**Hand-over after the visit: table tennis ball launcher**

The customer sells table tennis gear to families and clubs. They want a launcher that stands on the end of the table, so that one person can train alone. It is a cheap product and cost matters a great deal. They plan 20,000 a year.

What it must do:
- Hold about 90 standard balls (40 mm, 2.7 g) and serve them singly, at a rate set between 30 and 60 a minute.
- Give plain balls, topspin and backspin, with ball speed adjustable up to 10 m/s.
- With the ball leaving 1.2 m behind a 152.5 mm net, land a plain ball on the far half.
- Spread the balls by itself to at least 0.5 m either side of the centre line, 2.1 m away.
- Let the player change settings from the far end, about 3 m off.
- Recover from a stuck ball without tools.

Limits:
- At most 480 mm high, standing within a 350 mm circle.
- Under 2 kg with balls and anything the player holds.
- Runs from the customer's 12 V, 3 A adapter, with a 5.5 × 2.1 mm barrel plug.
- Indoor use. It must not mark the table.

Abuse they see in clubs:
- A hand leaning into the ball store with 100 N, straight down.
- Children grabbing or twisting whatever moves. Nothing may break.

A club's handyman should be able to change a worn launching part with ordinary hand tools.

The maker is a plastics moulder with its own tool room. Simple open-and-shut tools suit them; they will accept side slides on three tools at most. Motors and electronics are bought in. Assembly is by hand at a bench with screwdrivers, so no adjusting or matching of parts.

# The design

## What the table asks of the ball

I fix the outlet at 191 mm height and 12° upward. At 6.5 m/s the ball's centre crosses the net at 191 + 1200 × tan 12° − 175 (fall) = 271 mm. That is 99 mm clear of the net, after the ball's radius. Without air drag it lands 2.35 m out, and the table ends at 2.57 m. The rear feet then stand up to 1.36 m from the net, just on the table's 1.37 m half.

The same sum shows the price of a fixed angle. Below about 5.2 m/s a plain ball hits the net, and above about 6.9 m/s it flies long. Faster balls need topspin. A tilting barrel would cure this, but it needs a pivot, a lock and a chute that follows. For a cheap product I leave it out.

## Where 90 balls can go, and what turns

| Choice | Taken | Rejected, and why |
|---|---|---|
| Store | Drum, 230 mm across, over the launcher | One flat layer: 90 × 40² × 0.866 = 0.125 m², a 400 mm circle; the limit is 350 |
| Launching | Two wheels, one above the other | One wheel and a rail: the spin is always the same way |
| Feeding | Disc with four pockets | Stirrer over an open hole: nothing sets the rate or keeps two balls apart |
| Sweep | The whole head turns on the base | Launcher turning inside a fixed body: its mouth, 42 mm off the axis, shifts 11 mm from the feed port, and the outlet becomes an 87 mm slot |
| Sweep drive | Crank and link, motor running one way | Reversing motor: needs end sensors |

From the table up come base, swing drive, launcher, feeder and drum, 450 mm in all. By volume, 135 mm over the feed pan's rim would hold 40,100 mm² × 135 mm × 0.55 packing ÷ 33,500 mm³ = 89 balls. Drawn one by one, though, 71 fill that height, and the feeder's four make it only 75. The other 15 need 15 × 135 ÷ 71 = 29 mm more, so the drum rises 165 mm over the pan's rim.

## One ball at a time

The 131 mm disc has 43 mm pockets on a 42 mm radius. At 20 rpm it passes 80 pockets a minute. Low paddles turn the heap and a whip spring stirs the layers above them, up to 355 mm height. A cover roofs the 44 mm port, and a light spring stretched in front of it pushes back a second ball.

Dragging the heap takes about 2.4 N × 0.5 × 60 mm = 0.07 N m. The worm gear motor gives 0.5 N m, limited to 0.53. At a jam the controller backs the disc by 45°, so the player needs no tool.

The disc sits on a brass hexagon coupling. The hexagon carries the torque, and an M4 screw holds the disc down.

## Two wheels and a 38.2 mm gap

Each 40 mm wheel sits directly on a 12 V size 385 motor. For 10 m/s without slip it turns at 10 ÷ (π × 0.04) = 80 rev/s, or 4,800 rpm. The motors run up to 7,500 rpm, which leaves room for slip and for a speed difference between the wheels. That difference makes the spin.

The gap is 1.8 mm narrower than the ball, and the soft tyres take up most of that. The ball meets both tyres 8.4 mm before the gap, at a 12° bite, so friction above about 0.22 draws it in. The chute still falls at 4.7° there, so a waiting ball rests against the tyres. Drawing in from rest takes an estimated 0.018 N m a wheel, against a driver limit of 0.020. That margin is thin and must be tested.

The TPE tyre is moulded onto its hub, because a loose one would grow at speed. The hub sits on a brass bush under one nut, so a wheel comes off without a puller.

## The sweep, and the hand that stops it

The crank's throw is 8 mm, the link is 36 mm long, and the anchor pin is 30 mm from the swing axis. At the two dead centres, pin and crank axis are 28 and 44 mm apart, which gives ±15.4°. At 2.1 m that is 0.58 m each way.

Friction on the thrust ring is about 17 N × 0.2 × 25.5 mm = 0.09 N m; I allow 0.15. The link's lever on the head is 27.7 mm at its shortest, so at the crank this is 0.15 ÷ 0.0277 × 0.008 = 0.04 N m, and the motor is rated at 1 N m.

The worm can't be driven backward, so a twisted head would break the weakest piece. The anchor arm is therefore a slip clutch: 36 N on twelve 45° teeth at 11 mm radius. With 12° of friction it lets go at about 36 × 0.011 × tan 57° = 0.6 N m, and I take 0.7 as the upper end. The link then sees 0.7 ÷ 0.0277 = 25 N. I design for 27 N, or 0.22 N m at the crank.

## Standing under a leaning hand

Three feet always touch the table. They stand at 148.5 mm radius, but the line between two of them passes only 74 mm from the axis. A 100 N push tips the launcher once it lands more than about 85 mm out between two legs. So it must get a fourth leg: that moves the line to 105 mm, where 100 N on the 115 mm rim tips with 1.0 N m against 17 N × 105 mm = 1.8 N m of its own weight. It could rock, and the rear feet stay on the table only if the ball leaves 1.18 m from the net.

Over one leg, 100 N on the rim, at 115 mm radius, puts 91 N on its foot. At the leg's worst section, 37.5 mm inward and about 115 mm³, that is 30 MPa in ABS, which yields at about 40 MPa. The pull on the leg's screws has yet to be worked out.

## Pieces for open-and-shut tools

At 20,000 a year, moulding suits nearly everything. Walls are 2 mm with draft along one pull.

| Pieces | Material | Process | What it asks of the shape |
|---|---|---|---|
| Base, cover, legs, deck, funnel, feed pan, port cover, swing bracket, wheel hubs | ABS | injection moulding | everything open along one pull |
| Bowl, body | ABS | injection moulding, one slide each | side openings grouped on one face |
| Launcher halves | ABS | injection moulding | split on the ball's path; screw slots open sideways |
| Four hopper panels | PP | injection moulding | parallel holes; snap tongue and sliding dovetail |
| Feed disc, link | PA6 | injection moulding | |
| Thrust ring, anchor arm, crank | acetal | injection moulding | |
| Tyres | TPE | moulded over the hub | ridge under the tread |
| Feet | natural rubber | compression moulding | parting at the shoulder |
| Wheel bushes | brass C360 | turned from hexagon bar | |
| Wiper and stirring springs | stainless steel 304 | coiled | |
| Clutch spring | spring steel | coiled | |
| Control board | FR4 | etched, soldered | |

A one-piece drum with holes all round would need slides on every side. Four equal panels come from one straight-pull tool.

## Power and wires

All electrics ride on the head, so only the adapter's lead follows the sweep. The four motors take 27 W at their ratings. With both wheels stalled and the other drives at their limits, the supply gives 2 × 1.1 + 0.33 + 0.35 + 0.03 = 2.9 A of its 3 A. The supply plug is of a larger series that fits no other socket. The four motor plugs are alike, so a swap shows only at the first run.

Motors, feed coupling, jack, rocker switch, plugs, infrared receiver, remote and screws are bought.

## Putting it together and getting back in

1. Thrust ring, bowl, anchor arm, clutch spring and link go on the base, then the swing drive.
2. The deck follows with its board, then the finished launcher and its plugs. Its motor wires are tied to two of the deck's pillars.
3. Body and funnel share four screws into the deck's pillars.
4. The feeder is plugged in at a mast and takes four screws.
5. Legs, base cover and feet follow, and the panels snap on last.

There is no service hatch. Eight screws release feeder, funnel and body; ten more free the launcher and part its halves, once its two cable ties are cut. To reach the bowl's screws from below, turn the head one 30° clutch step, which clears them of the legs. With four legs at 45° to the aim no step is needed: with the head centred, all five screws lie at least 15° from a leg.

## Check against the brief

| Target | Verdict |
|---|---|
| About 90 balls | Met as drawn: 86 in the drum and 4 in the feeder, heaped 13 mm over the rim with every ball's centre below it; how they lie when poured in is to be tested |
| 30 to 60 a minute, singly | Up to 80 pockets a minute; single feeding to be tested |
| 10 m/s; plain, topspin, backspin | Wheel speed suffices; ball speed and spin to be tested |
| Plain ball over the net, on the far half | Met as drawn, by calculation without air drag at 6.5 m/s; only from about 5.2 to 6.9 m/s. On four legs the ball leaves 1.18 m from the net, not 1.2 m, so there it is missed unless the customer accepts that |
| 0.5 m each side at 2.1 m | Met, 0.58 m |
| Settings from 3 m | Infrared remote; range to be tested |
| Stuck ball, no tools | Automatic reverse; firmware to be tested. A ball that it can't free from the chute lies under the feeder's four screws; if that happens in the test, the feeder needs catches instead |
| 480 mm high, 350 mm circle | Met, 450 and 312 mm; the heaped balls reach 463 mm |
| Under 2 kg | Missed: by estimate 1.70 kg of pieces, 0.05 kg for wires and the board's components and 0.24 kg of balls make 1.99 kg as drawn, and the fourth leg alone adds about 0.02 kg, which makes 2.01 kg; to be weighed |
| 12 V, 3 A adapter | 2.9 A at worst by estimate, a thin margin; to be tested |
| Doesn't mark the table | Rubber feet; to be tested |
| 100 N into the store | Missed near the rim between two legs, where it tips; strength elsewhere to be tested |
| Moving parts grabbed or twisted | The head's clutch slips at 0.6 to 0.7 N m; the feed disc has no clutch against a hand that twists it, so there it is missed. The disc needs one that slips above its drive's 0.53 N m and below what the gearbox bears, to be worked out; both to be tested. Fingers also reach the launch wheels, whose gap lies 31 mm inside the outlet, and the feeder's two springs: that these survive isn't shown, and needs a trial before release |
| Hand tools for service | Met for a wheel, though it lies behind 18 screws and two cable ties. A launch motor takes two more screws, and a hex key for its bush; its spare should come with lead and plug fitted, which is still to be arranged |
| Slides on three tools at most | Met, two |
| Hand assembly, no adjusting | No adjusting: the wheel gap is fixed by the mouldings. Screwdrivers alone: missed, since nuts and set screws need spanners and hex keys, the stirring spring is set in epoxy and the infrared receiver is glued. May the bench have these? I ask the maker |
| Low cost | Not costed; pieces, tools and bench time must be priced before release |

My other trade-offs: wheel speed is not measured, the fixed gap can't make up for tyre wear, and only a skirt keeps dust from the swing bearing. Grippy balls are the likeliest to jam the feeder, so I would test those first.

Still open, and not yet in the model below:

- Before release: the extra leg, with a trial on a table for rocking and the customer's word on 1.18 m; the disc's clutch; the weight, since what these add must be saved elsewhere; the pull on the leg's screws; the trial of wheels and springs against fingers; the pricing; and the answer on bench tools, since a no changes how the wheels, the feed disc, its stirring spring, the jack and the infrared receiver are fastened.

design.py (build123d, millimetres) builds the pieces and their assembly, and ends with product, the parts list, where each made piece names the folder of its shop programs. Its other words: bodies: what moves as one, the first standing still; joins: how the copies of a body hold; joints: a tree, each at 0 in the pose drawn; holds_by: the pair that keeps a setting, or hand, or load; loose: taken away before the rest moves; flexible: thin and springy; loops: pins that close a linkage; springs: their two ends; cables: drawn only; order: each copy with the way it comes from, and how far; show: about six seconds of the product at work; beside: lies by the product; prop: only held or worked on; in_place: wound, tied or threaded where it sits; yearly: how many are made in a year; spec: the ratings, loads, sizes and flows of such a product; drives: what moves each axis; tools: tool points with their payload. Part 1 of 2:

FILE: design.py
"""Table tennis ball launcher: hopper, pocket feeder, two stacked launch wheels and a crank-driven swing."""

import math
from functools import cache

from build123d import *


# Mouldings. Shells and plates are drawn at their heights on the swing axis; bearings count from the front, to the right.
WALL = 2
RIB = 1.2
DRAFT = 0.7
PILOT, CLEAR, BOSS, WELL = 2.3, 3.2, 6.4, 6.4  # for ST2.9 thread-forming screws: core hole, through hole, boss, room for the head
BALL = 40  # ITTF 40 mm ball

# Base and legs
BASE_Z, NECK_R, NECK_Z = 2, 31.5, 59.5
SPIGOT_R, SPIGOT_Z = 14, 76  # the swing journal
POST_D, POST_Z = 8.6, 89  # the post on it, which carries the clutch spring
BASE = [(79.5, BASE_Z), (63, 36, 45), (NECK_R + 0.2, 48.5, 3), (NECK_R, NECK_Z, 1), (SPIGOT_R, NECK_Z), (SPIGOT_R - 0.2, SPIGOT_Z, 0.8), (0, SPIGOT_Z)]
GROOVE_R, GROOVE_W, GROOVE_Z, GROOVE_ARC, GROOVE_STEP = 65, 7, 10, 57, 1.2
ARCH_W, ARCH_R, ARCH_Z, POCKET_BLEND = 30, 36, 37, 0.8
LEGS = (0, 120, 240)
LEG_ROOT, LEG_OUT, LEG_TIP = 34, 66, 156  # radii: inner end, where it leaves the dome, tip
LEG_W, TIP_W, LEG_DRAFT = 24.6, 15.6, 3
LEG_Z, TIP_Z, SOLE_Z = 25, 14, 4.5
LEG_SCREW_R, COVER_SCREW_R, LEG_SEAT_Z, SINK_D = 61, 43, 20, 6.4
FOOT_R, FOOT_D, FOOT_STEM = 148.5, 8, 5
RING_IN, RING_OUT, RING_T = 44, 58, 1.5  # thrust ring

# Bowl, deck, body and funnel
BOWL_Z, BOWL_TOP = NECK_Z + RING_T, 128
BOWL = [(0, BOWL_Z), (46, BOWL_Z, 70), (89, 79, 36), (94.4, 107, 90), (95, BOWL_TOP)]
BOWL_SCREWS, BOWL_SCREW_R, BOWL_SEAT_Z = (0, 60, 120, 240, 300), 88, 116
DECK_KEYS = (60, 240)
RECESS_W, RECESS_Y, RECESS_TOP, SOCKET_Z, JACK_X, SWITCH_X = 44, 84, 121, 108, -11, 9  # supply recess at the rear
DECK_Z, BODY_Z, WAIST_Z, RIM_Z = 129, 135, 229, 302
BELLY_R, WAIST_R = 94.5, 75.5
BODY = [(BELLY_R, BODY_Z), (80, 180, 330), (WAIST_R, WAIST_Z)]
FUNNEL = [(WAIST_R, WAIST_Z), (76, 241, 28), (101, 271, 50), (112.2, 295, 14), (112.6, RIM_Z)]
OUTLET_D, OUTLET_Y, OUTLET_Z = 45, -79, 191
WINDOW_W, WINDOW_TOP, EYE_Y, EYE_Z = 8, 149, -90.5, 142.5
PILLARS, PILLAR_R, PILLAR_D = (66, 135, 225, 294), 64, 7
LUG_W, STAND_Z = 11, 137
HATCH_Y, HATCH_W = 75, 18
MAST, MAST_Z, NEST_Z = (-48, 22), 221, 212  # the mast that holds the feeder's socket up at the waist

# Hopper. The panels' fine twill is an etch of the mould
HEIGHT, HOPPER_R, PANEL_Z, PANEL_W = 450, 115, 293, 159
PANELS = (0, 90, 180, 270)
VENT_D, VENT_COLUMNS, VENT_ROWS, VENT_DX, VENT_DZ, VENT_Z, VENT_BLEND = 6.5, 13, 4, 11, 13, 318, 0.4
LEDGE_Z, LEDGE_W, LEDGE_ARC = 440, 6, 78
LEDGE_RIBS = [(39, 6.5), (58, 1.5), (68, 1.5)]  # from the middle, and height
SLOT_X, SLOT_W, SLOT_H, SLOT_ZS = 75.7, 2.8, 8, (332.5, 420.5)
LAP_T, LAP_ZS, BEAD_Y, CLIP_T, SEAM_PLAY = 1.6, (305, 439), 79.9, 1.8, 0.2  # each seam is a sliding dovetail
TONGUE_W, TONGUE_Z, LOOP_W, LOOP_Z, BAR_TOP, LOOP_Y = 13, 283, 18.6, 295, 300, -117.3
TONGUE_T, LOOP_PLAY, BARB = 1.8, 0.2, 0.8

# Swing drive
THROW, LINK_L, ANCHOR_R, ANCHOR_ANGLE, CRANK_X = 8, 36, 30, -50, 47
SWING, SWING_STOP = 15.6, 20
PIN_D, LINK_Z, LINK_ROOM = 6, 82, 3
ARM_R, ARM_T, ARM_W = 18, 3, 14
# Slip clutch: 36 N on 45 degree teeth at radius 11 let go at 0.6 to 0.7 N m. The swing needs 0.15; a held head puts 27 N on the link and 0.22 N m on the crank.
TEETH, TOOTH_RS, TOOTH_H, TOOTH_TIP = 12, (9, 13), 1.2, 0.8
CLUTCH_D, CLUTCH_WIRE, CLUTCH_L = 12, 1.2, POST_Z - SPIGOT_Z - ARM_T
STOP_R, STOP_L, LINK_W, CRANK_PIN_L, CRANK_GRIP = 25, 14, 9.5, 6, 8
SWING_MOTOR_Z, BRACKET_SEAT_Z = 101, 82
BRACKET_SCREWS = [(50, 27), (51, -26), (12, 25)]

# Launcher
ELEVATION, NIP_Y = 12, -48
WHEEL_D, WHEEL_W, HUB_D, WHEEL_GAP, RIDGE = 40, 12, 30, 38.2, 1  # on 40 Shore A tyres a ball takes 0.018 N m a wheel to draw in from rest
RIM = [(HUB_D / 2 - 0.08, WHEEL_W / 2), (HUB_D / 2, 1.3), (HUB_D / 2 + RIDGE, 0.6)]  # half of the face on which the tyre is moulded
BUSH_AF, BUSH_THREAD, BUSH_BORE, BUSH_CHAMFER = 8, 5, 2.35, 0.3
BUSH_START, GRUB_Z, BUSH_SHOULDER, NUT_Z, BUSH_END = 2.6, 4.9, 8.7, 11.2, 15  # from the motor's face
GRUB_D, GRUB_L, PAD_T = 2.5, 3, 0.5
BORE, MOUTH_D, MOUTH_Z, GUARD_R, MOTOR_X = 43.5, 45.8, 247.2, 23, 9.5
CHUTE_SLOPE_Z, CHUTE_BEND, CHUTE_LOW_Y = 191, 36, -45.5  # the chute still falls at y -39.7, where a ball meets both tyres
HALF_SCREWS = [(-4, 216), (-68, 218.5), (-79, 162), (-9, 150), (39, 164.5), (67, 199)]  # y, z
HALF_PEGS = [(-20, 153), (56, 179)]
SOLE_YS, SOLE_X, SOLE_T = (-27, 8), 36, 2.6
LAUNCHER_SCREWS = [(x, y) for x in (-31.5, 31.5) for y in (-18.5, -0.5)]

# Feeder
PAN_Z, DISC_TOP, DISC_D, POCKETS, POCKET_D, TRACK_R, PORT_D = 248, 272, 131, 4, 43, 42, 44
DISC_ANGLE, LAG = 45, 2.2  # a fed ball lags until its pocket pushes it
PAN = [(0, PAN_Z), (68.4, PAN_Z, 3), (68.8, DISC_TOP, 1), (104.6, 285.5)]
PAN_SCREWS, PAN_SCREW_R, PAN_SEAT_Z = (15, 105, 195, 285), 90, 273
FLARE_L, FLARE_W, FLARE_H, COLLAR_Z = 60, 44.6, 8, 254  # each pocket's mouth, along and across its track
# Four paddles lift and turn the heap, and reach out over the pan to break a ring of balls at the wall: radius and height over the disc.
# They lie low, so that a spare ball which the wiper holds back rolls over them.
PADDLE = [(DISC_D / 2, 0), (DISC_D / 2 + 0.3, 3), (79, 8), (78.8, 12, 2), (64, 6, 10), (27, 6, 4), (20, 35, 3), (0, 39)]
PADDLE_T = 3
STIR_R, STIR_D, STIR_WIRE, STIR_L, STIR_Z, STIR_CUP = 17, 8, 1.2, 58, 297, 10
# The port cover is drawn with x along the wiper, and roofs all that lies behind it.
HOOD_ANGLE, HOOD_Z, HOOD_SEAT_Z = 30, 292, 291
HOOD = [(30, 11, 4), (102, 11, 4), (87, 61, 40), (43, 94, 4), (9, 35, 6)]
ROOF_R, ROOF_Z, ROOF_BEARING, ROOF_SLOPE = 30, 300, 128, 13  # its lowest edge, the way it rises, and how steeply
HOOD_SCREWS = [(85, 26), (50, 73)]
WIPER_XS, WIPER_Z, WIPER_D, WIPER_WIRE = (35, 92), 296, 6, 0.7
EAR_W, EAR_T, HOOK_D = 7, 3, 2.4  # the ears in which the wiper's hooks hang
COUPLING_AF, COUPLING_L, COUPLING_Z, COUPLING_GRIP, COUPLING_SCREW_Z = 12, 18, 4, 10, 8  # brass hex coupling for 6 mm shafts; heights from the gearbox's face
DISC_SCREW, DISC_CLEAR, DISC_WELL = 4, 4.5, 8.8  # the M4 screw in the coupling's end, its hole in the disc, and room for its head

# Board and plugs (JST XH, 2.5 mm pitch)
BOARD_L, BOARD_W, BOARD_T, BOARD_Y = 70, 50, 1.6, 39
BOARD_HOLES = [(x, y) for x in (-31, 31) for y in (-21, 21)]
XH_PITCH, XH_X, XH_STEP, XH_H, PLUG_TOP = 2.5, 29, 11, 7, 9.8
PORTS = {"upper": (XH_X, -XH_STEP), "lower": (-XH_X, -XH_STEP), "feed": (-XH_X, 0), "swing": (-XH_X, XH_STEP)}
EYE_PORT = (XH_X, 0)
PLUG_Z = STAND_Z + BOARD_T + PLUG_TOP
XH_W, INLINE_H = 5.75, 14
# The supply has a larger plug of another series (JST VH, 3.96 mm pitch), which fits no other socket
SUPPLY_PORT = (29.2, XH_STEP)  # the middle of its row of posts
VH_L, VH_W, VH_BACK, VH_BASE, VH_TOP = 7.86, 6.8, 2, 3.2, 16.5  # the housings, the posts from their back, and the heights of socket's base and plug
VH_PITCH, VH_POST, VH_H, VH_TAIL, VH_HOLE = 3.96, 1.14, 10.9, 3.7, 1.7  # the posts, and their holes in the board
VH_LOCK_L, VH_LOCK_T, VH_LOCK_H, VH_LATCH = 5.46, 1.7, 9.4, 5.7  # the socket's lock wall, and the plug's latch from the posts
SUPPLY_PLUG_Z = STAND_Z + BOARD_T + VH_TOP
SUPPLY_D, WIRE_D, SIGNAL_D = 1.7, 1.4, 1  # AWG 22, AWG 24 and AWG 28
JACK_THREAD, TERMINAL_L = 7.5, 15  # the jack's M8 bush, and an insulated 4.8 mm flat receptacle
TIE_Z, TIE_W, TIE_T = 177, 2.5, 1
SWITCH_RIM, SWITCH_CUT, SWITCH_DEPTH, SWITCH_TAB, SWITCH_PITCH, SWITCH_TILT = (21, 15, 2), (19.2, 13), 12.5, 7.5, 7, 10  # 21 x 15 rocker switch

# Bought motors: 46 x 32 worm gear motor and 385 can motor
GEAR_BOX_L = 46  # gearbox length
GEAR_BOX_W = 32  # gearbox width
GEAR_BOX_H = 25  # gearbox height
GEAR_END = 14.5  # from the shaft to the gearbox's far end
GEAR_MOTOR = 24.4  # motor diameter
GEAR_MOTOR_L = 31  # motor length
GEAR_SHAFT = 6  # output shaft's diameter
GEAR_OUT = 14  # shaft beyond the mounting face
GEAR_FLAT = 5.5  # shaft across its flat
GEAR_FLAT_L = 11  # length of the flat
GEAR_BACK = 0  # shaft beyond the other side (0 = one shaft end)
GEAR_BOSS = 10  # diameter of the bush round the shaft
GEAR_BOSS_H = 0.8  # height of that bush
GEAR_HX = 33  # fixing holes, along the gearbox
GEAR_HY = 18  # fixing holes, across
GEAR_SCREW = 3  # fixing thread, metric coarse
GEAR_DEEP = 5  # depth of the thread
GEAR_HOLES = [(GEAR_END - GEAR_BOX_L / 2 + x * GEAR_HX / 2, y * GEAR_HY / 2) for x in (-1, 1) for y in (-1, 1)]
FLAT = GEAR_FLAT - GEAR_SHAFT / 2  # from the shaft's axis to its flat
GEAR_TAG = (GEAR_END - GEAR_BOX_L - GEAR_MOTOR_L - 4, GEAR_MOTOR * 0.33, -GEAR_BOX_H / 2)
CAN_D, CAN_L, CAN_SHAFT, CAN_OUT, CAN_BUSH, CAN_TAB, CAN_DEEP = 27.7, 37.8, 2.3, 12, 10, 9.1, 3
CAN_HOLES = [(-8, 0), (8, 0)]
REMOTE_L, REMOTE_W, REMOTE_T, REMOTE_Y = 146, 38, 9, 125

ORANGE_BALLS = [
    (89.2, -17.5, 306.3), (53, -73.8, 306.3), (-58.6, -67, 307.4), (16.6, -49.4, 308.3), (-23.6, -47.5, 308.4), (-48.3, 24.2, 308.4), (50.3, -27.6, 308.7),
    (78.2, 20.9, 310), (-76.9, 52.1, 312.6), (39.9, 10.4, 316.3), (-13, 39.2, 320.6), (78.1, -50.2, 326.8), (-17.3, 91.3, 329.9), (57.9, 71.2, 333.9),
    (-44.9, 55.1, 339.2), (-76.6, -52.6, 340.3), (-77.1, 23, 340.4), (-4.2, -92.8, 340.8), (83.1, 41.6, 344.1), (55.6, -13.3, 345.8), (-38, 16.2, 346.4),
    (15.7, -38.2, 346.9), (-23.1, -48.2, 348.5), (-0.7, 61.7, 351.5), (51.9, -52.2, 357.2), (-75.3, 54.4, 365.4), (-39.7, 84, 366.6), (40.9, 83.4, 370),
    (-37.8, 42.6, 376.7), (-8.7, -92.5, 380.7), (-46.9, -80.2, 381.2), (42.5, -82.6, 381.7), (-46.6, -0.5, 381.9), (5.5, -34, 385.5), (-33.7, -42.7, 387.1),
    (-89.7, 24.2, 387.5), (-91.5, -15.8, 390.5), (-1.9, 53.8, 390.8), (59.8, -19.5, 393), (54.2, 20.3, 393.7), (12.7, -68.5, 404.7), (-28.3, 82, 405),
    (-15.5, -6.9, 406.4), (-26.2, 31.2, 413.4), (28, -2, 414.4), (-68, 18, 420.7), (-19, -50, 423.8), (-4, 64, 434.6), (2, 18, 438.7),
    (-47.5, 52.5, 439.9), (56, 0, 443.1), (36, -79, 443.2),
]
WHITE_BALLS = [
    (16, -89.5, 306.2), (-84.7, -33, 306.2), (-46.8, 77.9, 306.2), (-24.1, -87.6, 306.3), (-90.6, 6.8, 306.3), (-48.4, -15.9, 308.2), (26.7, 47, 326.1),
    (22.5, 90.1, 334.9), (36.1, -85.6, 340.8), (-91.8, -14.3, 341.1), (-43.2, -82.2, 341.2), (92.9, 1.1, 341.7), (-52.8, -21.1, 347.8), (47.4, 25.3, 352.8),
    (86.8, -33, 362), (28.5, -3.3, 373.7), (-6.3, 16.6, 375.2), (-1.9, 92.9, 376.8), (90.7, 19.9, 377), (67.9, 54.9, 378.7), (-74, -50.5, 380.3),
    (73.1, -57.3, 390.9), (-62.3, 60.7, 402.9), (19.8, 84.4, 409.5), (-58.7, -23.9, 412.3), (55.8, 67.5, 414.9), (26.6, 39.9, 415.4),
    (86, 0, 416.3), (-58, -64, 416.3), (48, -48, 420.8), (77, 36.5, 430.2), (15, -33, 437.9), (80, -33, 439.7), (-14, -85.5, 441.7),
]

UP = (Align.CENTER, Align.CENTER, Align.MIN)
DOWN = (Align.CENTER, Align.CENTER, Align.MAX)
CUT = Mode.SUBTRACT


def tan(degrees):
    return math.tan(math.radians(degrees))


def polar(r, bearing):
    return r * math.sin(math.radians(bearing)), -r * math.cos(math.radians(bearing))


def barrel_z(y):
    return OUTLET_Z + (OUTLET_Y - y) * tan(ELEVATION)


AIM = Vector(0, -1, tan(ELEVATION)).normalized()
NIP = Vector(0, NIP_Y, barrel_z(NIP_Y))
UPPER, LOWER = (NIP + AIM.cross(Vector(side, 0, 0)) * (WHEEL_D + WHEEL_GAP) / 2 for side in (1, -1))
ANCHOR = Vector(ANCHOR_R, 0).rotate(Axis.Z, ANCHOR_ANGLE)
REACH = ANCHOR - Vector(CRANK_X, 0)
CRANK_ANGLE = math.degrees(math.atan2(REACH.Y, REACH.X) + math.acos((REACH.length**2 + THROW**2 - LINK_L**2) / (2 * REACH.length * THROW)))
CRANK_PIN = Vector(CRANK_X, 0) + Vector(THROW, 0).rotate(Axis.Z, CRANK_ANGLE)
LINK_ANGLE = math.degrees(math.atan2((CRANK_PIN - ANCHOR).Y, (CRANK_PIN - ANCHOR).X))
TIE_R = (PILLAR_D + 2.4) / 2 + (WAIST_Z - 16 - TIE_Z + TIE_W / 2) * tan(1)
TIED = TIE_R + WIRE_D / 2 + 0.4  # from a pillar's axis to the wires on it
REAR = Plane((0, RECESS_Y - (RECESS_TOP - SOCKET_Z) * tan(DRAFT), SOCKET_Z), x_dir=(1, 0, 0), z_dir=(0, 1, -tan(DRAFT)))


def run(corners, closed=False):
    """Lines through corners (u, v, radius), with an arc at each that has a radius."""
    points, edges, marks = [Vector(c[0], c[1]) for c in corners], [], []
    for k, (p, c) in enumerate(zip(points, corners)):
        if len(c) < 3 or c[2] <= 0 or not closed and k in (0, len(points) - 1):
            marks.append((p, None, p))
            continue
        a, b = (points[k - 1] - p).normalized(), (points[(k + 1) % len(points)] - p).normalized()
        half = math.acos(a.dot(b)) / 2
        marks.append((p + a * c[2] / math.tan(half), p + (a + b).normalized() * c[2] * (1 / math.sin(half) - 1), p + b * c[2] / math.tan(half)))
    for k, (start, middle, end) in enumerate(marks):
        if middle is not None:
            edges.append(Edge.make_three_point_arc(start, middle, end))
        if (closed or k < len(marks) - 1) and (marks[(k + 1) % len(marks)][0] - end).length > 1e-6:
            edges.append(Edge.make_line(end, marks[(k + 1) % len(marks)][0]))
    return Wire(edges)


def outline(corners):
    return Face(run(corners, closed=True))


def inset(corners, by, closed=False):
    """The corners moved to the left of their run, radii and all. The ends of an open run keep their height, or stay on the axis."""
    points, moved = [Vector(c[0], c[1]) for c in corners], []
    for k, (p, c) in enumerate(zip(points, corners)):
        a, b = (p - points[k - 1]).normalized(), (points[(k + 1) % len(points)] - p).normalized()
        if not closed and k in (0, len(points) - 1):
            way = b if k == 0 else a
            moved.append((0, p.Y + by * way.X) if p.X == 0 else (p.X - by / way.Y, p.Y))
            continue
        q = p + Vector(-a.Y - b.Y, a.X + b.X) * by / (1 + a.dot(b))
        moved.append((q.X, q.Y, max(c[2] - math.copysign(1, a.cross(b).Z) * by, 0.3) if len(c) > 2 else 0))
    return moved


def turned(corners):
    return Solid.revolve(Plane.XZ * outline(corners), 360, Axis.Z)


def skin(contour, depth=0.0):
    """The body of revolution that lies that deep inside a rising contour (r, z, radius)."""
    line = inset(contour, depth)
    return turned(([(0, line[0][1])] if line[0][0] else []) + line + ([(0, line[-1][1])] if line[-1][0] else []))


def prism(corners, root, tip, draft=DRAFT):
    """An anticlockwise outline at height root, which shrinks by its draft on the way to height tip."""
    ends = (corners, root), (inset(corners, abs(tip - root) * tan(draft), closed=True), tip)
    return Solid.make_loft([Pos(0, 0, z) * run(c, closed=True) for c, z in ends], ruled=True)


def box_corners(x0, x1, y0, y1, radius=0):
    return [(x, y, radius) if radius else (x, y) for x, y in ((x0, y0), (x1, y0), (x1, y1), (x0, y1))]


def post(at, root, tip, d, draft=DRAFT):
    """A drafted round boss, or the pin that cores a hole: d across at height tip."""
    plane = Plane((at[0], at[1], root), z_dir=(0, 0, tip - root))
    if not draft:
        return Solid.make_cylinder(d / 2, abs(tip - root), plane)
    return Solid.make_cone(d / 2 + abs(tip - root) * tan(draft), d / 2, abs(tip - root), plane)


def pilot(at, mouth, floor):
    """The core hole for an ST2.9 screw: PILOT across where the thread grips."""
    return post(at, mouth, floor, PILOT + 0.08 - 2 * abs(floor - mouth) * tan(0.55), 0.55)


def bar(r0, r1, root, tip, width, bearing=0):
    """A drafted rib along a radius, as wide as width at its tip."""
    half = width / 2 + abs(tip - root) * tan(DRAFT)
    return prism(box_corners(-half, half, -r1, -r0), root, tip).rotate(Axis.Z, bearing)


def socket_for(at, seat, mouth, d):
    """The recess that takes the end of a boss d across: 0.15 of play at its seat, and a lead-in."""
    return post(at, mouth, seat, d + 0.3, 10)


def hexagon(across_flats):
    return [polar(across_flats / math.sqrt(3), a) for a in range(0, 360, 60)]


def clutch_teeth(face):
    """The ring of V teeth on the spigot, and the grooves for them in the anchor arm."""
    half = TOOTH_TIP / 2 + TOOTH_H + 0.2
    return [prism(box_corners(-half, half, -TOOTH_RS[1] - 0.6, -TOOTH_RS[0] + 0.6), face - 0.2, face + TOOTH_H, 45).rotate(Axis.Z, 360 / TEETH * k) for k in range(TEETH)]


def base_pockets(grown=0.0):
    """The three arc grooves between the legs, and the three arched pockets over them."""
    top, edge = NECK_Z - 8, GROOVE_R + GROOVE_W
    step = [(GROOVE_R + 0.3, GROOVE_Z, 1)] if grown else [(GROOVE_R + 0.2, GROOVE_Z + GROOVE_STEP), (GROOVE_R + GROOVE_STEP, GROOVE_Z + GROOVE_STEP, 0.6), (GROOVE_R + GROOVE_STEP + 0.1, GROOVE_Z)]
    section = [(GROOVE_R - 0.3, top), *step, (edge, GROOVE_Z, 1), (edge + 8, GROOVE_Z + 20), (edge + 8, top)]
    sector = [(0, 0), (*polar(edge + 1.5, 60 - GROOVE_ARC / 2), 2.5), polar(edge + 25, 60), (*polar(edge + 1.5, 60 + GROOVE_ARC / 2), 2.5)]
    groove = turned(inset(section, -grown, True)) & prism(inset(sector, -grown, True), GROOVE_Z - grown - 1, top + 3, -1)
    half = ARCH_W / 2
    arch = prism(inset([(-half, -70), (half, -70), (half, -ARCH_R, half - 1), (-half, -ARCH_R, half - 1)], -grown, True), ARCH_Z - grown, top, -2)
    return [pocket.rotate(Axis.Z, a) for a in LEGS for pocket in (groove, arch)]


def leg_block(side=0.0, top=0.0):
    """The front leg's outer shape above its sole, less side all round and top from above."""
    root = (LEG_W + (LEG_W - TIP_W) * (LEG_OUT - LEG_ROOT) / (LEG_TIP - LEG_OUT)) / 2
    plan = [(-root, -LEG_ROOT, 5), (-TIP_W / 2, -LEG_TIP, 6), (TIP_W / 2, -LEG_TIP, 6), (root, -LEG_ROOT, 5)]
    return prism(inset(plan, side, True), BASE_Z, LEG_Z + 6, LEG_DRAFT).split(Plane((0, -LEG_OUT, LEG_Z - top), z_dir=(0, LEG_Z - TIP_Z, LEG_OUT - LEG_TIP)))


def leg_notches():
    return [leg_block(-0.2).rotate(Axis.Z, a) for a in LEGS]


def leg_screw_sink(bearing, grown=0.0):
    return post(polar(LEG_SCREW_R, bearing), ARCH_Z + 3, LEG_SEAT_Z + 9.5 - grown, SINK_D + 2 * grown)


def make_base():
    with BuildPart() as room:
        add(skin(BASE, WALL))
        add(base_pockets(WALL), mode=CUT)
        add(leg_notches())
        add([post(polar(r, a), ARCH_Z + 5, LEG_SEAT_Z, BOSS) for a in LEGS for r in (LEG_SCREW_R, COVER_SCREW_R)], mode=CUT)
        add([leg_screw_sink(a, 1.6) for a in LEGS], mode=CUT)
        for a in LEGS:  # a rib on either side of each leg spreads its moment into the dome
            add([(Pos(side * (ARCH_W / 2 + 1), 0) * bar(ARCH_R + 12, GROOVE_R + 14, ARCH_Z - 1, GROOVE_Z, RIB)).rotate(Axis.Z, a) for side in (-1, 1)], mode=CUT)
    with BuildPart() as base:
        with BuildSketch(Plane.YZ):
            add(outline([(0, BASE_Z), *BASE]))
        revolve(axis=Axis.Z)
        dome, hollows = base.part.shell(), [*base_pockets(), *[leg_screw_sink(a) for a in LEGS]]
        add(hollows, mode=CUT)
        fillet([e for e in base.edges() if dome.distance_to(e @ 0.5) < 0.001 and min(p.distance_to(e @ 0.5) for p in hollows) < 0.001], POCKET_BLEND)
        add(room.part, mode=CUT)
        with BuildSketch(Plane.XY.offset(NECK_Z)):  # lip that centres the thrust ring
            Circle(RING_IN / 2 - 0.2)
            Circle(RING_IN / 2 - 0.2 - RIB, mode=CUT)
        extrude(amount=RING_T - 0.5)
        for a in LEGS:
            add(pilot(polar(LEG_SCREW_R, a), LEG_SEAT_Z, 30), mode=CUT)
            add(pilot(polar(COVER_SCREW_R, a), LEG_SEAT_Z, ARCH_Z - WALL), mode=CUT)
        add([tooth.rotate(Axis.Z, ANCHOR_ANGLE) for tooth in clutch_teeth(SPIGOT_Z)])
        add(post((0, 0), SPIGOT_Z, POST_Z, POST_D))
        chamfer(base.edges().group_by(Axis.Z)[-1], 0.4)
        add(post((0, 0), POST_Z, SPIGOT_Z - WALL, 3.15, 0.55), mode=CUT)
    return base.part


def leg_sole():
    """The leg's lower edge, y and z: it rises from a heel by the base's rim, and clears the base cover."""
    over = BASE_Z + WALL + 0.2
    return [(-LEG_TIP - 2, SOLE_Z), (-FOOT_R + 5, SOLE_Z), (-106, 9, 30), (-92, BASE_Z + 0.2, 6), (-78.5, BASE_Z + 0.2), (-77.2, over), (-LEG_ROOT + 2, over)]


def make_leg():
    seats = [polar(LEG_SCREW_R, 0), polar(COVER_SCREW_R, 0)]
    with BuildPart() as room:
        add(leg_block(WALL, WALL))
        add([post(at, LEG_Z + 5, LEG_SEAT_Z - WALL, BOSS + 3.6) for at in seats], mode=CUT)
        add([prism(box_corners(-LEG_W, LEG_W, -r - 0.8, -r + 0.8), LEG_Z, 10) for r in (80, 102)], mode=CUT)  # cross ribs
        add(post(polar(FOOT_R, 0), LEG_Z, SOLE_Z, FOOT_D), mode=CUT)
    with BuildPart() as leg:
        add(leg_block())
        fillet(leg.faces().sort_by(Axis.Z)[-1].edges(), 1.5)
        add(room.part, mode=CUT)
        with BuildSketch(Plane.YZ):
            add(outline([*leg_sole(), (-LEG_ROOT + 2, 0), (-LEG_TIP - 2, 0)]))
        extrude(amount=LEG_W, both=True, mode=CUT)
        add(post(polar(FOOT_R, 0), SOLE_Z, TIP_Z - 1, FOOT_STEM - 0.6), mode=CUT)
        add([post(at, LEG_Z + 5, LEG_SEAT_Z, BOSS + 0.3) for at in seats], mode=CUT)
        with Locations(*seats):
            Hole(CLEAR / 2)
        with Locations(*[(x, -72, LEG_Z - 1.3) for x in (-1.8, 1.8)]):  # two dimples
            Cylinder(0.9, 2, align=UP, mode=CUT)
    return leg.part


def make_foot():
    with BuildPart() as foot:
        with BuildSketch(Plane.XZ):
            add(outline([(0, 0), (FOOT_D / 2 - 0.3, 0, 1), (FOOT_D / 2, SOLE_Z), (FOOT_STEM / 2 + 0.05, SOLE_Z), (FOOT_STEM / 2, SOLE_Z + 6, 0.8), (0, SOLE_Z + 6)]))
        revolve(axis=Axis.Z)
    return foot.part


def make_base_cover():
    seat = LEG_SEAT_Z - WALL
    with BuildPart() as cover:
        with BuildSketch(Plane.XZ):
            Polygon((0, BASE_Z), (76.9, BASE_Z), (75.9, BASE_Z + WALL), (0, BASE_Z + WALL), align=None)
        revolve(axis=Axis.Z)
        add([bar(0, 60, BASE_Z + 1, BASE_Z + 6, RIB, a + 60) for a in LEGS])
        for a in LEGS:
            at = polar(COVER_SCREW_R, a)
            add(post(at, BASE_Z, seat, WELL + 3))
            add(post(at, BASE_Z, seat - WALL, WELL), mode=CUT)
            add(post(at, BASE_Z, seat, CLEAR, 0), mode=CUT)
    return cover.part


def make_thrust_ring():
    with BuildPart() as ring:
        with BuildSketch():
            Circle(RING_OUT / 2)
            Circle(RING_IN / 2, mode=CUT)
        extrude(amount=RING_T)
    return ring.part


def bowl_recess(grown=0.0):
    corners = box_corners(-RECESS_W / 2, RECESS_W / 2, RECESS_Y, 110, 2)
    return prism(inset(corners, -grown + grown * tan(DRAFT), True), RECESS_TOP + grown, BOWL_Z, -DRAFT)


def bowl_wells(grown=0.0):
    return [post(polar(BOWL_SCREW_R, a), BOWL_Z, BOWL_SEAT_Z - WALL + grown, WELL - 0.2 + grown, 0.55) for a in BOWL_SCREWS]


def journal(grown=0.0):
    return post((0, 0), BOWL_Z - 1, SPIGOT_Z, 2 * (SPIGOT_R + grown))


def supply_holes(length):
    """Panel cut-outs: 8 mm for the M8 barrel jack, 19.2 x 13 for the rocker switch, 0.2 longer in a 2 mm wall."""
    with BuildPart() as holes:
        with BuildSketch(Plane.XZ.offset(-RECESS_Y + WALL + 1)):
            with Locations((JACK_X, SOCKET_Z)):
                Circle(4.1)
            with Locations((SWITCH_X, SOCKET_Z)):
                Rectangle(SWITCH_CUT[0] + 0.2, SWITCH_CUT[1])
        extrude(amount=-length)
    return holes.part


def make_bowl():
    with BuildPart() as room:
        add(skin(BOWL, WALL))
        add(bowl_recess(WALL), mode=CUT)
        add(post((0, 0), BOWL_Z, SPIGOT_Z - 0.3, 2 * (SPIGOT_R + WALL)), mode=CUT)
        for a in BOWL_SCREWS:
            half, top = (5.6, BOWL_SEAT_Z + 2) if a in DECK_KEYS else (5.2, BOWL_SEAT_Z)  # two webs end in a cup, which clocks the deck by its boss
            web = prism([(-half, -100), (half, -100), (half, half - BOWL_SCREW_R, half - 0.1), (-half, half - BOWL_SCREW_R, half - 0.1)], 75, top)
            add(web.rotate(Axis.Z, a) - socket_for(polar(BOWL_SCREW_R, a), BOWL_SEAT_Z, BOWL_SEAT_Z + 2, BOSS + 0.6), mode=CUT)
        for at in BRACKET_SCREWS:
            add(post(at, BOWL_Z, BRACKET_SEAT_Z, BOSS) - pilot(at, BRACKET_SEAT_Z, BOWL_Z), mode=CUT)
        add([bar(SPIGOT_R + 1, 50, BOWL_Z, BOWL_Z + 7, RIB, a) for a in range(40, 360, 60) if a != 160], mode=CUT)
        for side in (-1, 1):  # buttresses that stop the anchor arm if the link is off
            stop = prism(box_corners(STOP_R - 1.1, STOP_R + 1.1, *sorted((side * ARM_W / 2, side * (ARM_W / 2 + STOP_L)))), BOWL_Z, SPIGOT_Z + ARM_T)
            add(stop.rotate(Axis.Z, ANCHOR_ANGLE + side * SWING_STOP), mode=CUT)
    with BuildPart() as bowl:
        with BuildSketch(Plane.XZ):
            add(outline([*BOWL, (0, BOWL_TOP)]))
            Polygon((NECK_R + 1, BOWL_Z + 1), (NECK_R + 1.2, 54), (NECK_R + 2.4, 54), (NECK_R + 2.6, BOWL_Z + 1), align=None)  # dust skirt
        revolve(axis=Axis.Z)
        fillet(bowl.edges().filter_by(GeomType.CIRCLE).sort_by(Axis.Z)[-1], 0.7)
        add(bowl_recess(), mode=CUT)
        add(room.part, mode=CUT)
        add(journal(), mode=CUT)
        add(post((0, 0), BOWL_Z, BOWL_Z + 1, 2 * SPIGOT_R, 35), mode=CUT)
        add(bowl_wells(), mode=CUT)
        add([post(polar(BOWL_SCREW_R, a), BOWL_SEAT_Z, BOWL_SEAT_Z - 3, CLEAR, 0) for a in BOWL_SCREWS], mode=CUT)
        add(supply_holes(5), mode=CUT)
    return bowl.part


def make_anchor_arm():
    with BuildPart() as arm:
        with BuildSketch():
            Circle(ARM_R)
            SlotCenterPoint((ANCHOR_R / 2, 0), (ANCHOR_R, 0), ARM_W)
        extrude(amount=ARM_T)
        add(post((ANCHOR_R, 0), ARM_T, LINK_Z - SPIGOT_Z, 8.6))
        with Locations((ANCHOR_R, 0, LINK_Z - SPIGOT_Z)):
            Cylinder(PIN_D / 2, LINK_ROOM, align=UP)
        chamfer(arm.edges().group_by(Axis.Z)[-1], 0.3)
        add(bar(7.5, ANCHOR_R - 3, 1, ARM_T + 2.5, 1.5, 90))
        add(clutch_teeth(0), mode=CUT)
        Hole(POST_D / 2 + 0.3)
        with Locations((ANCHOR_R, 0)):
            Hole(PILOT / 2)
    return arm.part


def make_crank():
    """On the gear motor's shaft: z counts from the gearbox's face. Its pin ends in a cone, which finds the link's eye as the drive is lowered."""
    face, mouth, bore = SWING_MOTOR_Z - LINK_Z - LINK_ROOM, GEAR_OUT - CRANK_GRIP, GEAR_SHAFT - 0.09
    with BuildPart() as seat:  # for the 6 mm D shaft: 0.09 tight; the clutch keeps its flat under 35 MPa
        with BuildSketch(Plane.XY.offset(mouth)):
            Circle(bore / 2)
            with Locations((FLAT - 0.04, 0)):
                Rectangle(bore, bore, align=(Align.MIN, Align.CENTER), mode=CUT)
        extrude(amount=GEAR_OUT - mouth)
        add(post((0, 0), mouth, mouth + 0.7, GEAR_SHAFT - 1.1, 45))
    with BuildPart() as crank:
        add(post((0, 0), face, mouth, 10.4))
        with BuildSketch(Plane.XY.offset(face)):
            SlotCenterPoint((-THROW / 2, 0), (0, 0), 9.6)
        extrude(amount=-3)
        with Locations((-THROW, 0, face)):
            Cylinder(PIN_D / 2, CRANK_PIN_L, align=UP)
        chamfer(crank.edges().group_by(Axis.Z)[-1], 1.7)
        add(seat.part, mode=CUT)
        add(post((-THROW, 0), face - 3, face + LINK_ROOM, 2.2), mode=CUT)
    return crank.part


def make_link():
    with BuildPart() as link:
        with BuildSketch():
            SlotCenterPoint((LINK_L / 2, 0), (0, 0), LINK_W)
            with Locations((0, 0), (LINK_L, 0)):
                Circle(5.8)
                Circle(PIN_D / 2 + 0.13, mode=CUT)
        extrude(amount=LINK_ROOM - 0.4)
        chamfer([e for e in link.edges().group_by(Axis.Z)[-1].filter_by(GeomType.CIRCLE) if e.radius < PIN_D * 0.6], 0.4)
    return link.part


def make_swing_bracket():
    plan = [(4, 33, 7), (4, 10, 8), (13, -15, 5), (32, -15, 6), (43, -34, 7), (58, -34, 7), (67, -10, 12), (67, 10, 12), (57, 35, 7)]
    under = SWING_MOTOR_Z - WALL
    with BuildPart() as bracket:
        add(prism(plan, SWING_MOTOR_Z, under - 3.5))
        add(prism(inset(plan, 1.5, True), under - 3.5, under), mode=CUT)
        for at in BRACKET_SCREWS:
            add(post(at, SWING_MOTOR_Z, BRACKET_SEAT_Z - 1.5, WELL + 3))
            add(socket_for(at, BRACKET_SEAT_Z, BRACKET_SEAT_Z - 1.5, BOSS), mode=CUT)
            add(post(at, SWING_MOTOR_Z, BRACKET_SEAT_Z + WALL, WELL), mode=CUT)
        with Locations((0, 0, SWING_MOTOR_Z)), Locations(*BRACKET_SCREWS):
            Hole(CLEAR / 2)
        with Locations((CRANK_X, 0, SWING_MOTOR_Z)):
            Hole(GEAR_BOSS / 2 + 0.5)
            with Locations(*GEAR_HOLES):
                Hole(1.7)
    return bracket.part


def pillar_cores(grown=0.0):
    return [post(polar(PILLAR_R, a), DECK_Z, WAIST_Z - 18 + grown, PILLAR_D - 1 + grown, 1) for a in PILLARS]


def round_mast(by):
    """The outline of the feeder's socket, grown all round."""
    (x, y), half_w, half_l = MAST, XH_W / 2 + by, XH_PITCH + 1.2 + by
    return box_corners(x - half_w, x + half_w, y - half_l, y + half_l)


def mast_core(grown=0.0):
    return prism(round_mast(0.8 + grown), DECK_Z, NEST_Z - 10 + grown)


def make_deck():
    top, band, lip = DECK_Z + WALL, BELLY_R - WALL, BOWL[-1][0] - WALL - 0.3
    stands = [*LAUNCHER_SCREWS, *[(x, BOARD_Y + y) for x, y in BOARD_HOLES]]
    with BuildPart() as deck:
        with BuildSketch(Plane.XZ):
            add(outline([(0, DECK_Z), (lip - 1.8, DECK_Z), (lip - 1.6, DECK_Z - 4.5), (lip - 0.3, DECK_Z - 4.5), (lip, DECK_Z), (BELLY_R + 0.1, DECK_Z), (BELLY_R, BODY_Z), (band + 0.15, BODY_Z), (band, top), (0, top)]))
        revolve(axis=Axis.Z)
        add([post(polar(BOWL_SCREW_R, a), DECK_Z, BOWL_SEAT_Z, BOSS + 0.6) for a in BOWL_SCREWS])
        add([pilot(polar(BOWL_SCREW_R, a), BOWL_SEAT_Z, DECK_Z) for a in BOWL_SCREWS], mode=CUT)
        for a in PILLARS:
            add(post(polar(PILLAR_R, a), top, WAIST_Z - 16, PILLAR_D + 2.4, 1))
            add(post(polar(PILLAR_R, a), WAIST_Z - 16, WAIST_Z - WALL, PILLAR_D))
            add(bar(PILLAR_R + 4, PILLAR_R + 14, top, top + 14, RIB, a))
            add(pilot(polar(PILLAR_R, a), WAIST_Z - WALL, WAIST_Z - 19), mode=CUT)
        add(prism(round_mast(2.7), top, MAST_Z))
        add(prism(round_mast(-0.04), NEST_Z, MAST_Z, 0), mode=CUT)  # the socket's nest, its lead-in, and the slot for its wires
        add(prism(round_mast(0.5), MAST_Z, MAST_Z - 1, 30), mode=CUT)
        add(prism(box_corners(MAST[0] - 1.5, MAST[0] + 8, MAST[1] - 2.5, MAST[1] + 2.5), MAST_Z, NEST_Z - 8), mode=CUT)
        add([*pillar_cores(), mast_core()], mode=CUT)
        add([post(at, top, STAND_Z, BOSS) for at in stands])
        with Locations((0, 0, STAND_Z)), Locations(*stands):
            Hole(PILOT / 2)
        for y in (SOLE_YS[0] - 1.1, SOLE_YS[1] + 1.1):  # rails that locate the launcher
            add(prism(box_corners(-20, 20, y - 0.8, y + 0.8), top, STAND_Z + WALL))
        add(prism(box_corners(-3.8, 3.8, -band - 0.5, EYE_Y + 5), top, EYE_Z - 3.7))  # the receiver's seat, which also clocks the body
        add(prism(box_corners(-2.3, 2.3, -band + 1.2, EYE_Y + 3.5), EYE_Z - 3.7, top + 0.01), mode=CUT)
        with BuildSketch(Plane.XY.offset(DECK_Z)):
            with Locations((0, LOWER.Y)):
                RectangleRounded(2 * MOTOR_X + 3, 40, 2)
            with Locations((0, HATCH_Y)):
                SlotCenterToCenter(2 * XH_X, HATCH_W)
        extrude(amount=WALL, mode=CUT)
    return deck.part


def outlet(length):
    return Solid.make_cylinder(OUTLET_D / 2, length, Plane((0, -64, OUTLET_Z), z_dir=(0, -1, 0)))


def window():
    return prism(box_corners(-WINDOW_W / 2 - 0.2, WINDOW_W / 2 + 0.2, -100, -84), BODY_Z - 3.5, WINDOW_TOP)


def make_body():
    inner, step, mouth = inset(BODY, WALL), BELLY_R - WALL - 0.2, WAIST_R - 4.2
    with BuildPart() as body:
        with BuildSketch(Plane.XZ):
            rim = [(WAIST_R - WALL - 0.2, WAIST_Z), (WAIST_R - WALL - 0.6, WAIST_Z + 3), (mouth + 0.15, WAIST_Z + 3), (mouth, WAIST_Z - WALL), (inner[-1][0] + 0.2, WAIST_Z - WALL)]
            skirt = [(90.5, 141), (90.7, BODY_Z - 3.5), (step - 0.2, BODY_Z - 3.5), (step, BODY_Z)]
            add(outline([*BODY, *rim, inner[1], *skirt]))
        revolve(axis=Axis.Z)
        for a in PILLARS:
            at = polar(PILLAR_R, a)
            add(bar(PILLAR_R, WAIST_R - 2.5, WAIST_Z - WALL, WAIST_Z, LUG_W, a))
            add(post(at, WAIST_Z, WAIST_Z - WALL - 2.5, LUG_W - 0.4))
            add(post(at, WAIST_Z - WALL - 2.5, WAIST_Z - WALL, PILLAR_D + 0.3, 5), mode=CUT)
            add(post(at, WAIST_Z, WAIST_Z - 3, CLEAR, 0), mode=CUT)
            add(bar(PILLAR_R, WAIST_R, WAIST_Z + 4, WAIST_Z, LUG_W + 0.4, a), mode=CUT)
        add(outlet(40), mode=CUT)
        add(window(), mode=CUT)
    return body.part


def loop_bars(top):
    return [prism(box_corners(-TONGUE_W / 2 - 0.5, TONGUE_W / 2 + 0.5, LOOP_Y - 1, -HOPPER_R + WALL), top, RIM_Z, -1).rotate(Axis.Z, a) for a in PANELS]


def make_funnel():
    with BuildPart() as room:
        add(skin(FUNNEL, WALL))
        for a in PILLARS:
            add(bar(PILLAR_R, WAIST_R + 1, WAIST_Z, WAIST_Z + WALL, LUG_W, a), mode=CUT)
            add(post(polar(PILLAR_R, a), WAIST_Z, WAIST_Z + WALL, LUG_W - 0.2), mode=CUT)
            for side in (-1, 1):
                add((Pos(side * (LUG_W - 1.6) / 2, 0) * bar(PILLAR_R + 1, WAIST_R + 3, WAIST_Z + 1, WAIST_Z + 8, RIB)).rotate(Axis.Z, a), mode=CUT)
        for a in PAN_SCREWS:
            at = polar(PAN_SCREW_R, a)
            add(post(at, 250, PAN_SEAT_Z, BOSS) - pilot(at, PAN_SEAT_Z, 250), mode=CUT)
    tongue = HOPPER_R - WALL + TONGUE_T
    loop = prism(box_corners(-LOOP_W / 2, LOOP_W / 2, LOOP_Y, -HOPPER_R + 4, 1), RIM_Z, LOOP_Z)
    slot = prism(box_corners(-TONGUE_W / 2 - 0.5, TONGUE_W / 2 + 0.5, -tongue - LOOP_PLAY - 0.2, TONGUE_T + BARB + 0.3 - tongue), LOOP_Z - 10, RIM_Z)  # the tongue can just give by its barb
    with BuildPart() as funnel:
        with BuildSketch(Plane.XZ):
            add(outline([(0, WAIST_Z), *FUNNEL, (0, RIM_Z)]))
        revolve(axis=Axis.Z)
        chamfer(funnel.edges().filter_by(GeomType.CIRCLE).sort_by(Axis.Z)[0], 0.4)
        with PolarLocations(0, len(PANELS)):
            add(loop)
            add(slot, mode=CUT)
        add(loop_bars(BAR_TOP), mode=CUT)
        add(room.part, mode=CUT)
        add([post(polar(PILLAR_R, a), WAIST_Z, WAIST_Z + 3, CLEAR, 0) for a in PILLARS], mode=CUT)
    return funnel.part


def slot_pins():
    """Each slot is left by the pin that forms the inside of a clip."""
    return [Plane.XZ * prism(box_corners(SLOT_X - SLOT_W / 2, SLOT_X + SLOT_W / 2, z - SLOT_H / 2, z + SLOT_H / 2), BEAD_Y + 9, BEAD_Y - SEAM_PLAY) for z in SLOT_ZS]


def make_hopper_panel():
    inner, lap, tongue = HOPPER_R - WALL, HOPPER_R - WALL - SEAM_PLAY, HOPPER_R - WALL + TONGUE_T
    end = SLOT_X - SLOT_W / 2 + 0.1 + SEAM_PLAY
    heel, toe = (-BEAD_Y, -math.sqrt((lap - LAP_T) ** 2 - BEAD_Y**2)), (-math.sqrt(lap**2 - (end + 0.6) ** 2), -end - 0.6)
    with BuildPart() as panel:
        with BuildSketch(Plane.XY.offset(PANEL_Z - 1)):
            Circle(HOPPER_R)
            Circle(inner, mode=CUT)
        extrude(amount=HEIGHT - PANEL_Z + 2)
        with BuildSketch(Plane.XZ):
            add(outline(box_corners(-PANEL_W / 2, PANEL_W / 2, PANEL_Z, HEIGHT, 3.5)))
        extrude(amount=HOPPER_R + 1, mode=Mode.INTERSECT)
        with BuildSketch(Plane.XZ.rotated((0, 0, -90 - LEDGE_ARC / 2))):  # the ledge under the rim, and the rib that stands on the funnel
            Polygon((inner - LEDGE_W, LEDGE_Z - 1.35), (inner + 1, LEDGE_Z - 1.6), (inner + 1, LEDGE_Z + 0.1), (inner - LEDGE_W, LEDGE_Z - 0.15), align=None)
            Polygon((inner - 2, RIM_Z + 0.04), (inner + 1, RIM_Z - 0.02), (inner + 1, RIM_Z + 1.6), (inner - 2, RIM_Z + 1.5), align=None)
        revolve(axis=Axis.Z, revolution_arc=LEDGE_ARC)
        for x, high in [(side * x, high) for side in (-1, 1) for x, high in LEDGE_RIBS]:
            y = math.sqrt(inner**2 - x * x)
            add(Plane.XZ * prism(box_corners(x - 0.8, x + 0.8, LEDGE_Z - 0.8, LEDGE_Z + high), y + 0.9, y - 4.5))
        with BuildSketch(Plane.XY.offset(LAP_ZS[0])):  # lap behind the neighbour's edge: it ends in a wedge that can't pass between that wall and its clips
            with BuildLine():
                RadiusArc(polar(lap - LAP_T, -44), heel, lap - LAP_T)
                Polyline(heel, (-BEAD_Y, -end), (toe[0], -end), toe)
                RadiusArc(toe, polar(lap, -45), -lap)
                Polyline(polar(lap, -45), polar(inner + 0.5, -44.2), polar(inner + 0.5, -41.3), polar(lap - LAP_T, -44))
            make_face()
        extrude(amount=LAP_ZS[1] - LAP_ZS[0])
        with BuildSketch(Plane.YZ.offset(-BEAD_Y + 0.2)):  # lead-ins at the wedge's ends
            Polygon((-end, LAP_ZS[0]), (-end, LAP_ZS[0] + 4), (-end - 2, LAP_ZS[0]), align=None)
            Polygon((-end, LAP_ZS[1]), (-end - 2, LAP_ZS[1]), (-end, LAP_ZS[1] - 4), align=None)
        extrude(amount=-6, mode=CUT)
        for z in SLOT_ZS:  # clips, down which the other neighbour's wedge slides
            corners = box_corners(SLOT_X - SLOT_W / 2 - CLIP_T, SLOT_X + SLOT_W / 2 - 0.1, z - SLOT_H / 2 + 0.1, z + SLOT_H / 2 - 0.1)
            add(Plane.XZ * prism(corners, BEAD_Y + 7.4, BEAD_Y - SEAM_PLAY - CLIP_T))
        add(slot_pins(), mode=CUT)
        with BuildSketch(Plane.XZ):
            with Locations((0, VENT_Z + (VENT_ROWS - 1) * VENT_DZ / 2)), GridLocations(VENT_DX, VENT_DZ, VENT_COLUMNS, VENT_ROWS):
                Circle(VENT_D / 2)
        extrude(amount=HOPPER_R + 1, mode=CUT)
        fillet([e for e in panel.edges(Select.LAST) if e.length < 5 * VENT_D and math.hypot((e @ 0.5).X, (e @ 0.5).Y) > HOPPER_R - 0.01], VENT_BLEND)
        with BuildSketch(Plane.XZ), Locations((0, RIM_Z)):  # notch for the funnel's loop
            Rectangle(LOOP_W + 1.4, 20, align=(Align.CENTER, Align.MAX))
        extrude(amount=HOPPER_R + 1, mode=CUT)
        with BuildSketch(Plane.XZ.offset(inner)):  # the tongue
            add(outline([(-TONGUE_W / 2, TONGUE_Z, 1.5), (TONGUE_W / 2, TONGUE_Z, 1.5), (TONGUE_W / 2, RIM_Z + 0.5), (-TONGUE_W / 2, RIM_Z + 0.5)]))
        extrude(amount=TONGUE_T)
        with BuildSketch(Plane.YZ):  # its barb, which catches under the loop's bar
            Polygon((-HOPPER_R + 0.5, LOOP_Z - 0.1), (-tongue - LOOP_PLAY - 0.08 - BARB, LOOP_Z - 0.15), (-HOPPER_R + 0.5, TONGUE_Z + 2), align=None)
        extrude(amount=TONGUE_W / 2 - 0.3, both=True)
        add(Plane.XZ * prism(box_corners(2 - TONGUE_W / 2, TONGUE_W / 2 - 2, TONGUE_Z + 1.5, LOOP_Z - 2, 0.6), HOPPER_R + 2, HOPPER_R - 0.6), mode=CUT)  # thumb recess
        add(Plane.XZ * prism(box_corners(-1, 1, BAR_TOP + 0.05, RIM_Z + 5.5, 0.6), HOPPER_R - 0.5, -LOOP_Y))  # stop rib
    return panel.part

def passage(radius, past=0.0):
    """The ball's way from the feed port down the chute, through the wheels and up the barrel."""
    front = OUTLET_Y - 15 - past
    line = Plane.YZ * run([(TRACK_R, PAN_Z + past), (TRACK_R, CHUTE_SLOPE_Z, CHUTE_BEND), (CHUTE_LOW_Y, barrel_z(CHUTE_LOW_Y), 28), (front, barrel_z(front))])
    mouth = Face(Wire.make_circle(radius, Plane((0, TRACK_R, PAN_Z + past), x_dir=(-1, 0, 0), z_dir=(0, 0, -1))))
    return Solid.sweep(mouth, line)


def wheel_rooms(radius, depth):
    return [Plane.YZ * post((c.Y, c.Z), -1, depth, 2 * radius, 1) for c in (UPPER, LOWER)]


def launcher_half(motor):
    """What both halves share, drawn at +x: half of the ball's way, two wheel guards, a flange, a sole and one motor's seat."""
    (y0, y1), top = SOLE_YS, WAIST_Z - 9
    flange = [(-73, top + 4, 3), (-73, 200), (-84, 175), (-84, 156, 4), (LOWER.Y, LOWER.Z), (y0, LOWER.Z), (y0, STAND_Z), (y1, STAND_Z), (y1, 151), (76, 151, 67), (76, top), (UPPER.Y, top), (UPPER.Y, top + 4)]
    with BuildPart() as half:
        add(passage(BORE / 2 + WALL))
        add(wheel_rooms(GUARD_R, MOTOR_X))
        with BuildSketch(Plane.YZ):
            add(outline(flange))
        extrude(amount=WALL)
        add(Plane.YZ * prism(box_corners(y0, y1, STAND_Z - 0.33, STAND_Z + SOLE_T + 0.33), 0, SOLE_X, 0.6))
        for y in (y0 + 1.2, y1 - 1.2):  # gussets from the sole to the tube
            gusset = Plane.YZ * prism(box_corners(y - 1, y + 1, STAND_Z + 1, 180), 0, SOLE_X - 2, 0.6)
            add(gusset.split(Plane((SOLE_X - 2, 0, STAND_Z + SOLE_T), z_dir=(-2, 0, -1))))
        add(passage(BORE / 2, 1), mode=CUT)
        add(post((0, TRACK_R), MOUTH_Z, MOUTH_Z - 5, BORE - 0.2, math.degrees(math.atan((MOUTH_D - BORE) / 10))), mode=CUT)  # the flared mouth stands free under the feed port
        add(wheel_rooms(GUARD_R - WALL, MOTOR_X - WALL), mode=CUT)
        add([Plane.YZ * post((motor.Y + y, motor.Z), MOTOR_X - WALL, MOTOR_X - WALL - PAD_T, 5.2, 10) for y, _ in CAN_HOLES])  # pads under the motor's screws
        add(skin([(BELLY_R, BOWL_SEAT_Z), *BODY, (WAIST_R, PAN_Z + 1)], WALL + 0.7), mode=Mode.INTERSECT)  # clear of the body's wall
        split(bisect_by=Plane.YZ)
        split(bisect_by=Plane((0, 0, MOUTH_Z), z_dir=(-tan(1), 0, -1)))
        with BuildSketch(Plane.XY.offset(STAND_Z - 1)):  # slots for the screws to the deck
            with Locations(*[(x + 5, y) for x, y in LAUNCHER_SCREWS if x > 0]):
                SlotCenterToCenter(10, CLEAR)
        extrude(amount=SOLE_T + 2, mode=CUT)
        with BuildSketch(Plane.YZ.offset(MOTOR_X)):  # 385 motor face: 10 mm pilot, two M2.5 at 16 mm
            with Locations((motor.Y, motor.Z)):
                Circle(CAN_BUSH / 2 + 0.05)
                with Locations(*CAN_HOLES):
                    Circle(1.4)
        extrude(amount=-WALL - PAD_T, mode=CUT)
    return half.part


def make_launcher_right():
    with BuildPart() as right:
        add(launcher_half(UPPER))
        add([Plane.YZ * post(at, 1, -WALL, 2.8, 2) for at in HALF_PEGS])
        add([Plane.YZ * post(at, 0, WALL, CLEAR, 0) for at in HALF_SCREWS], mode=CUT)
    return right.part


def make_launcher_left():
    with BuildPart() as left:
        add(mirror(launcher_half(LOWER), about=Plane.YZ, mode=Mode.PRIVATE))
        add([Plane.YZ * post(at, -1, -9, BOSS) for at in HALF_SCREWS])
        add([Plane.YZ * pilot(at, 0, -9) for at in HALF_SCREWS], mode=CUT)
        add([Plane.YZ * post(at, 0, -WALL, 3.1, 0) for at in HALF_PEGS], mode=CUT)
    return left.part


def mirrored(half):
    return [*half, *[(u, -v) for u, v in half[::-1]]]


def make_wheel_bush():
    """From 8 mm hexagon bar; z counts from the motor's face. The 2.3 mm shaft stops on the bore's floor, and a set screw locks it. It passes through the motor's pilot hole."""
    with BuildPart() as bush:
        with BuildSketch(Plane.XY.offset(BUSH_START)):
            RegularPolygon(BUSH_AF / 2, 6, major_radius=False)
        extrude(amount=BUSH_SHOULDER - BUSH_START)
        with Locations((0, 0, BUSH_SHOULDER)):
            Cylinder(BUSH_THREAD / 2, BUSH_END - BUSH_SHOULDER, align=UP)
        chamfer(bush.edges().group_by(Axis.Z)[-1], 0.5)
        with Locations((0, 0, CAN_OUT)):
            Cylinder(BUSH_BORE / 2, CAN_OUT, align=DOWN, mode=CUT)
        chamfer(bush.edges().group_by(Axis.Z)[0].filter_by(GeomType.CIRCLE), BUSH_CHAMFER)
        with BuildSketch(Plane.XZ), Locations((0, GRUB_Z)):
            Circle(GRUB_D / 2)
        extrude(amount=BUSH_AF / 2, both=True, mode=CUT)
    return bush.part


def make_wheel_hub():
    """Centred on the bush's stem, driven by its hexagon and held by one nut."""
    r, bore, top, floor = HUB_D / 2, BUSH_THREAD / 2 + 0.03, NUT_Z - MOTOR_X, BUSH_SHOULDER - MOTOR_X
    mouth = floor - 2.2
    with BuildPart() as hub:
        with BuildSketch(Plane.XZ):
            web = mirrored([(6.1, 0.8), (r - 1.7, 0.8), (r - 1.55, WHEEL_W / 2), *RIM])
            Polygon((bore, top), (5.2, top), *web, (6, mouth), (bore, mouth), align=None)
        revolve(axis=Axis.Z)
        add(prism(hexagon(BUSH_AF + 0.3), mouth, floor, 2.5), mode=CUT)
    return hub.part


def make_tyre():
    """Moulded over the hub: a loose tyre would grow by a tenth at full speed."""
    with BuildPart() as tyre:
        with BuildSketch(Plane.XZ):
            add(outline([*mirrored(RIM), (WHEEL_D / 2 + 0.05, -WHEEL_W / 2, 1.2), (WHEEL_D / 2 - 0.07, WHEEL_W / 2, 1.2)]))
        revolve(axis=Axis.Z)
    return tyre.part


def pan_room(depth=WALL):
    """All that lies over the pan, down to that far above its underside."""
    line, (r, z) = inset(PAN, depth), PAN[-1]
    return turned([*line[:-1], (r + 3, z + (r + 3 - line[-1][0]) * (z - PAN[-2][1]) / (r - PAN[-2][0])), (r + 3, 320), (0, 320)])


def make_feed_pan():
    edge = PAN[-1]
    with BuildPart() as room:
        add(pan_room())
        add([(post(at, 270, HOOD_SEAT_Z, BOSS) - pilot(at, HOOD_SEAT_Z, 270)).rotate(Axis.Z, HOOD_ANGLE) for at in HOOD_SCREWS], mode=CUT)
        add(bar(97, 104, 280, HOOD_Z, RIB, ROOF_BEARING + HOOD_ANGLE), mode=CUT)  # the cover's heel stands on this rib
    with BuildPart() as pan:
        with BuildSketch(Plane.XZ):
            add(outline([*PAN, (edge[0], 310), (0, 310)]))
        revolve(axis=Axis.Z)
        add([post(polar(PAN_SCREW_R, a), edge[1], PAN_SEAT_Z, WELL + 3) for a in PAN_SCREWS])
        add(room.part, mode=CUT)
        add([post(polar(PAN_SCREW_R, a), 290, PAN_SEAT_Z + WALL, WELL) for a in PAN_SCREWS], mode=CUT)
        with Locations(*[(*polar(PAN_SCREW_R, a), PAN_SEAT_Z) for a in PAN_SCREWS]):
            Hole(CLEAR / 2)
        with BuildSketch(Plane.XY.offset(PAN_Z)):
            Circle(COUPLING_AF / 2 + 1.5)
            with Locations(*GEAR_HOLES):
                Circle(1.7)
            with Locations((0, TRACK_R)):
                Circle(PORT_D / 2)
        extrude(amount=WALL, mode=CUT)
    return pan.part


def pockets(grown=0.0):
    """The four pockets with their flared mouths, grown all round."""
    rings = [(DISC_TOP, FLARE_L / 2 + 1.3 * grown, FLARE_W / 2 + 0.6 * grown), (DISC_TOP - FLARE_H - 0.2 * grown, POCKET_D / 2 + 0.15 + grown, POCKET_D / 2 + 0.14 + 0.9 * grown),
             (COLLAR_Z, POCKET_D / 2 + 0.01 + grown, POCKET_D / 2 + 0.9 * grown)]
    pocket = Solid.make_loft([Wire([Edge.make_ellipse(a, b, Plane((0, -TRACK_R, z)))]) for z, a, b in rings], ruled=True)
    return [pocket.rotate(Axis.Z, a) for a in range(0, 360, 360 // POCKETS)]


def stirrer_core(grown=0.0):
    return post(polar(STIR_R, 180 / POCKETS), DISC_TOP - WALL, STIR_Z - WALL + grown, STIR_D - 0.6 + grown)
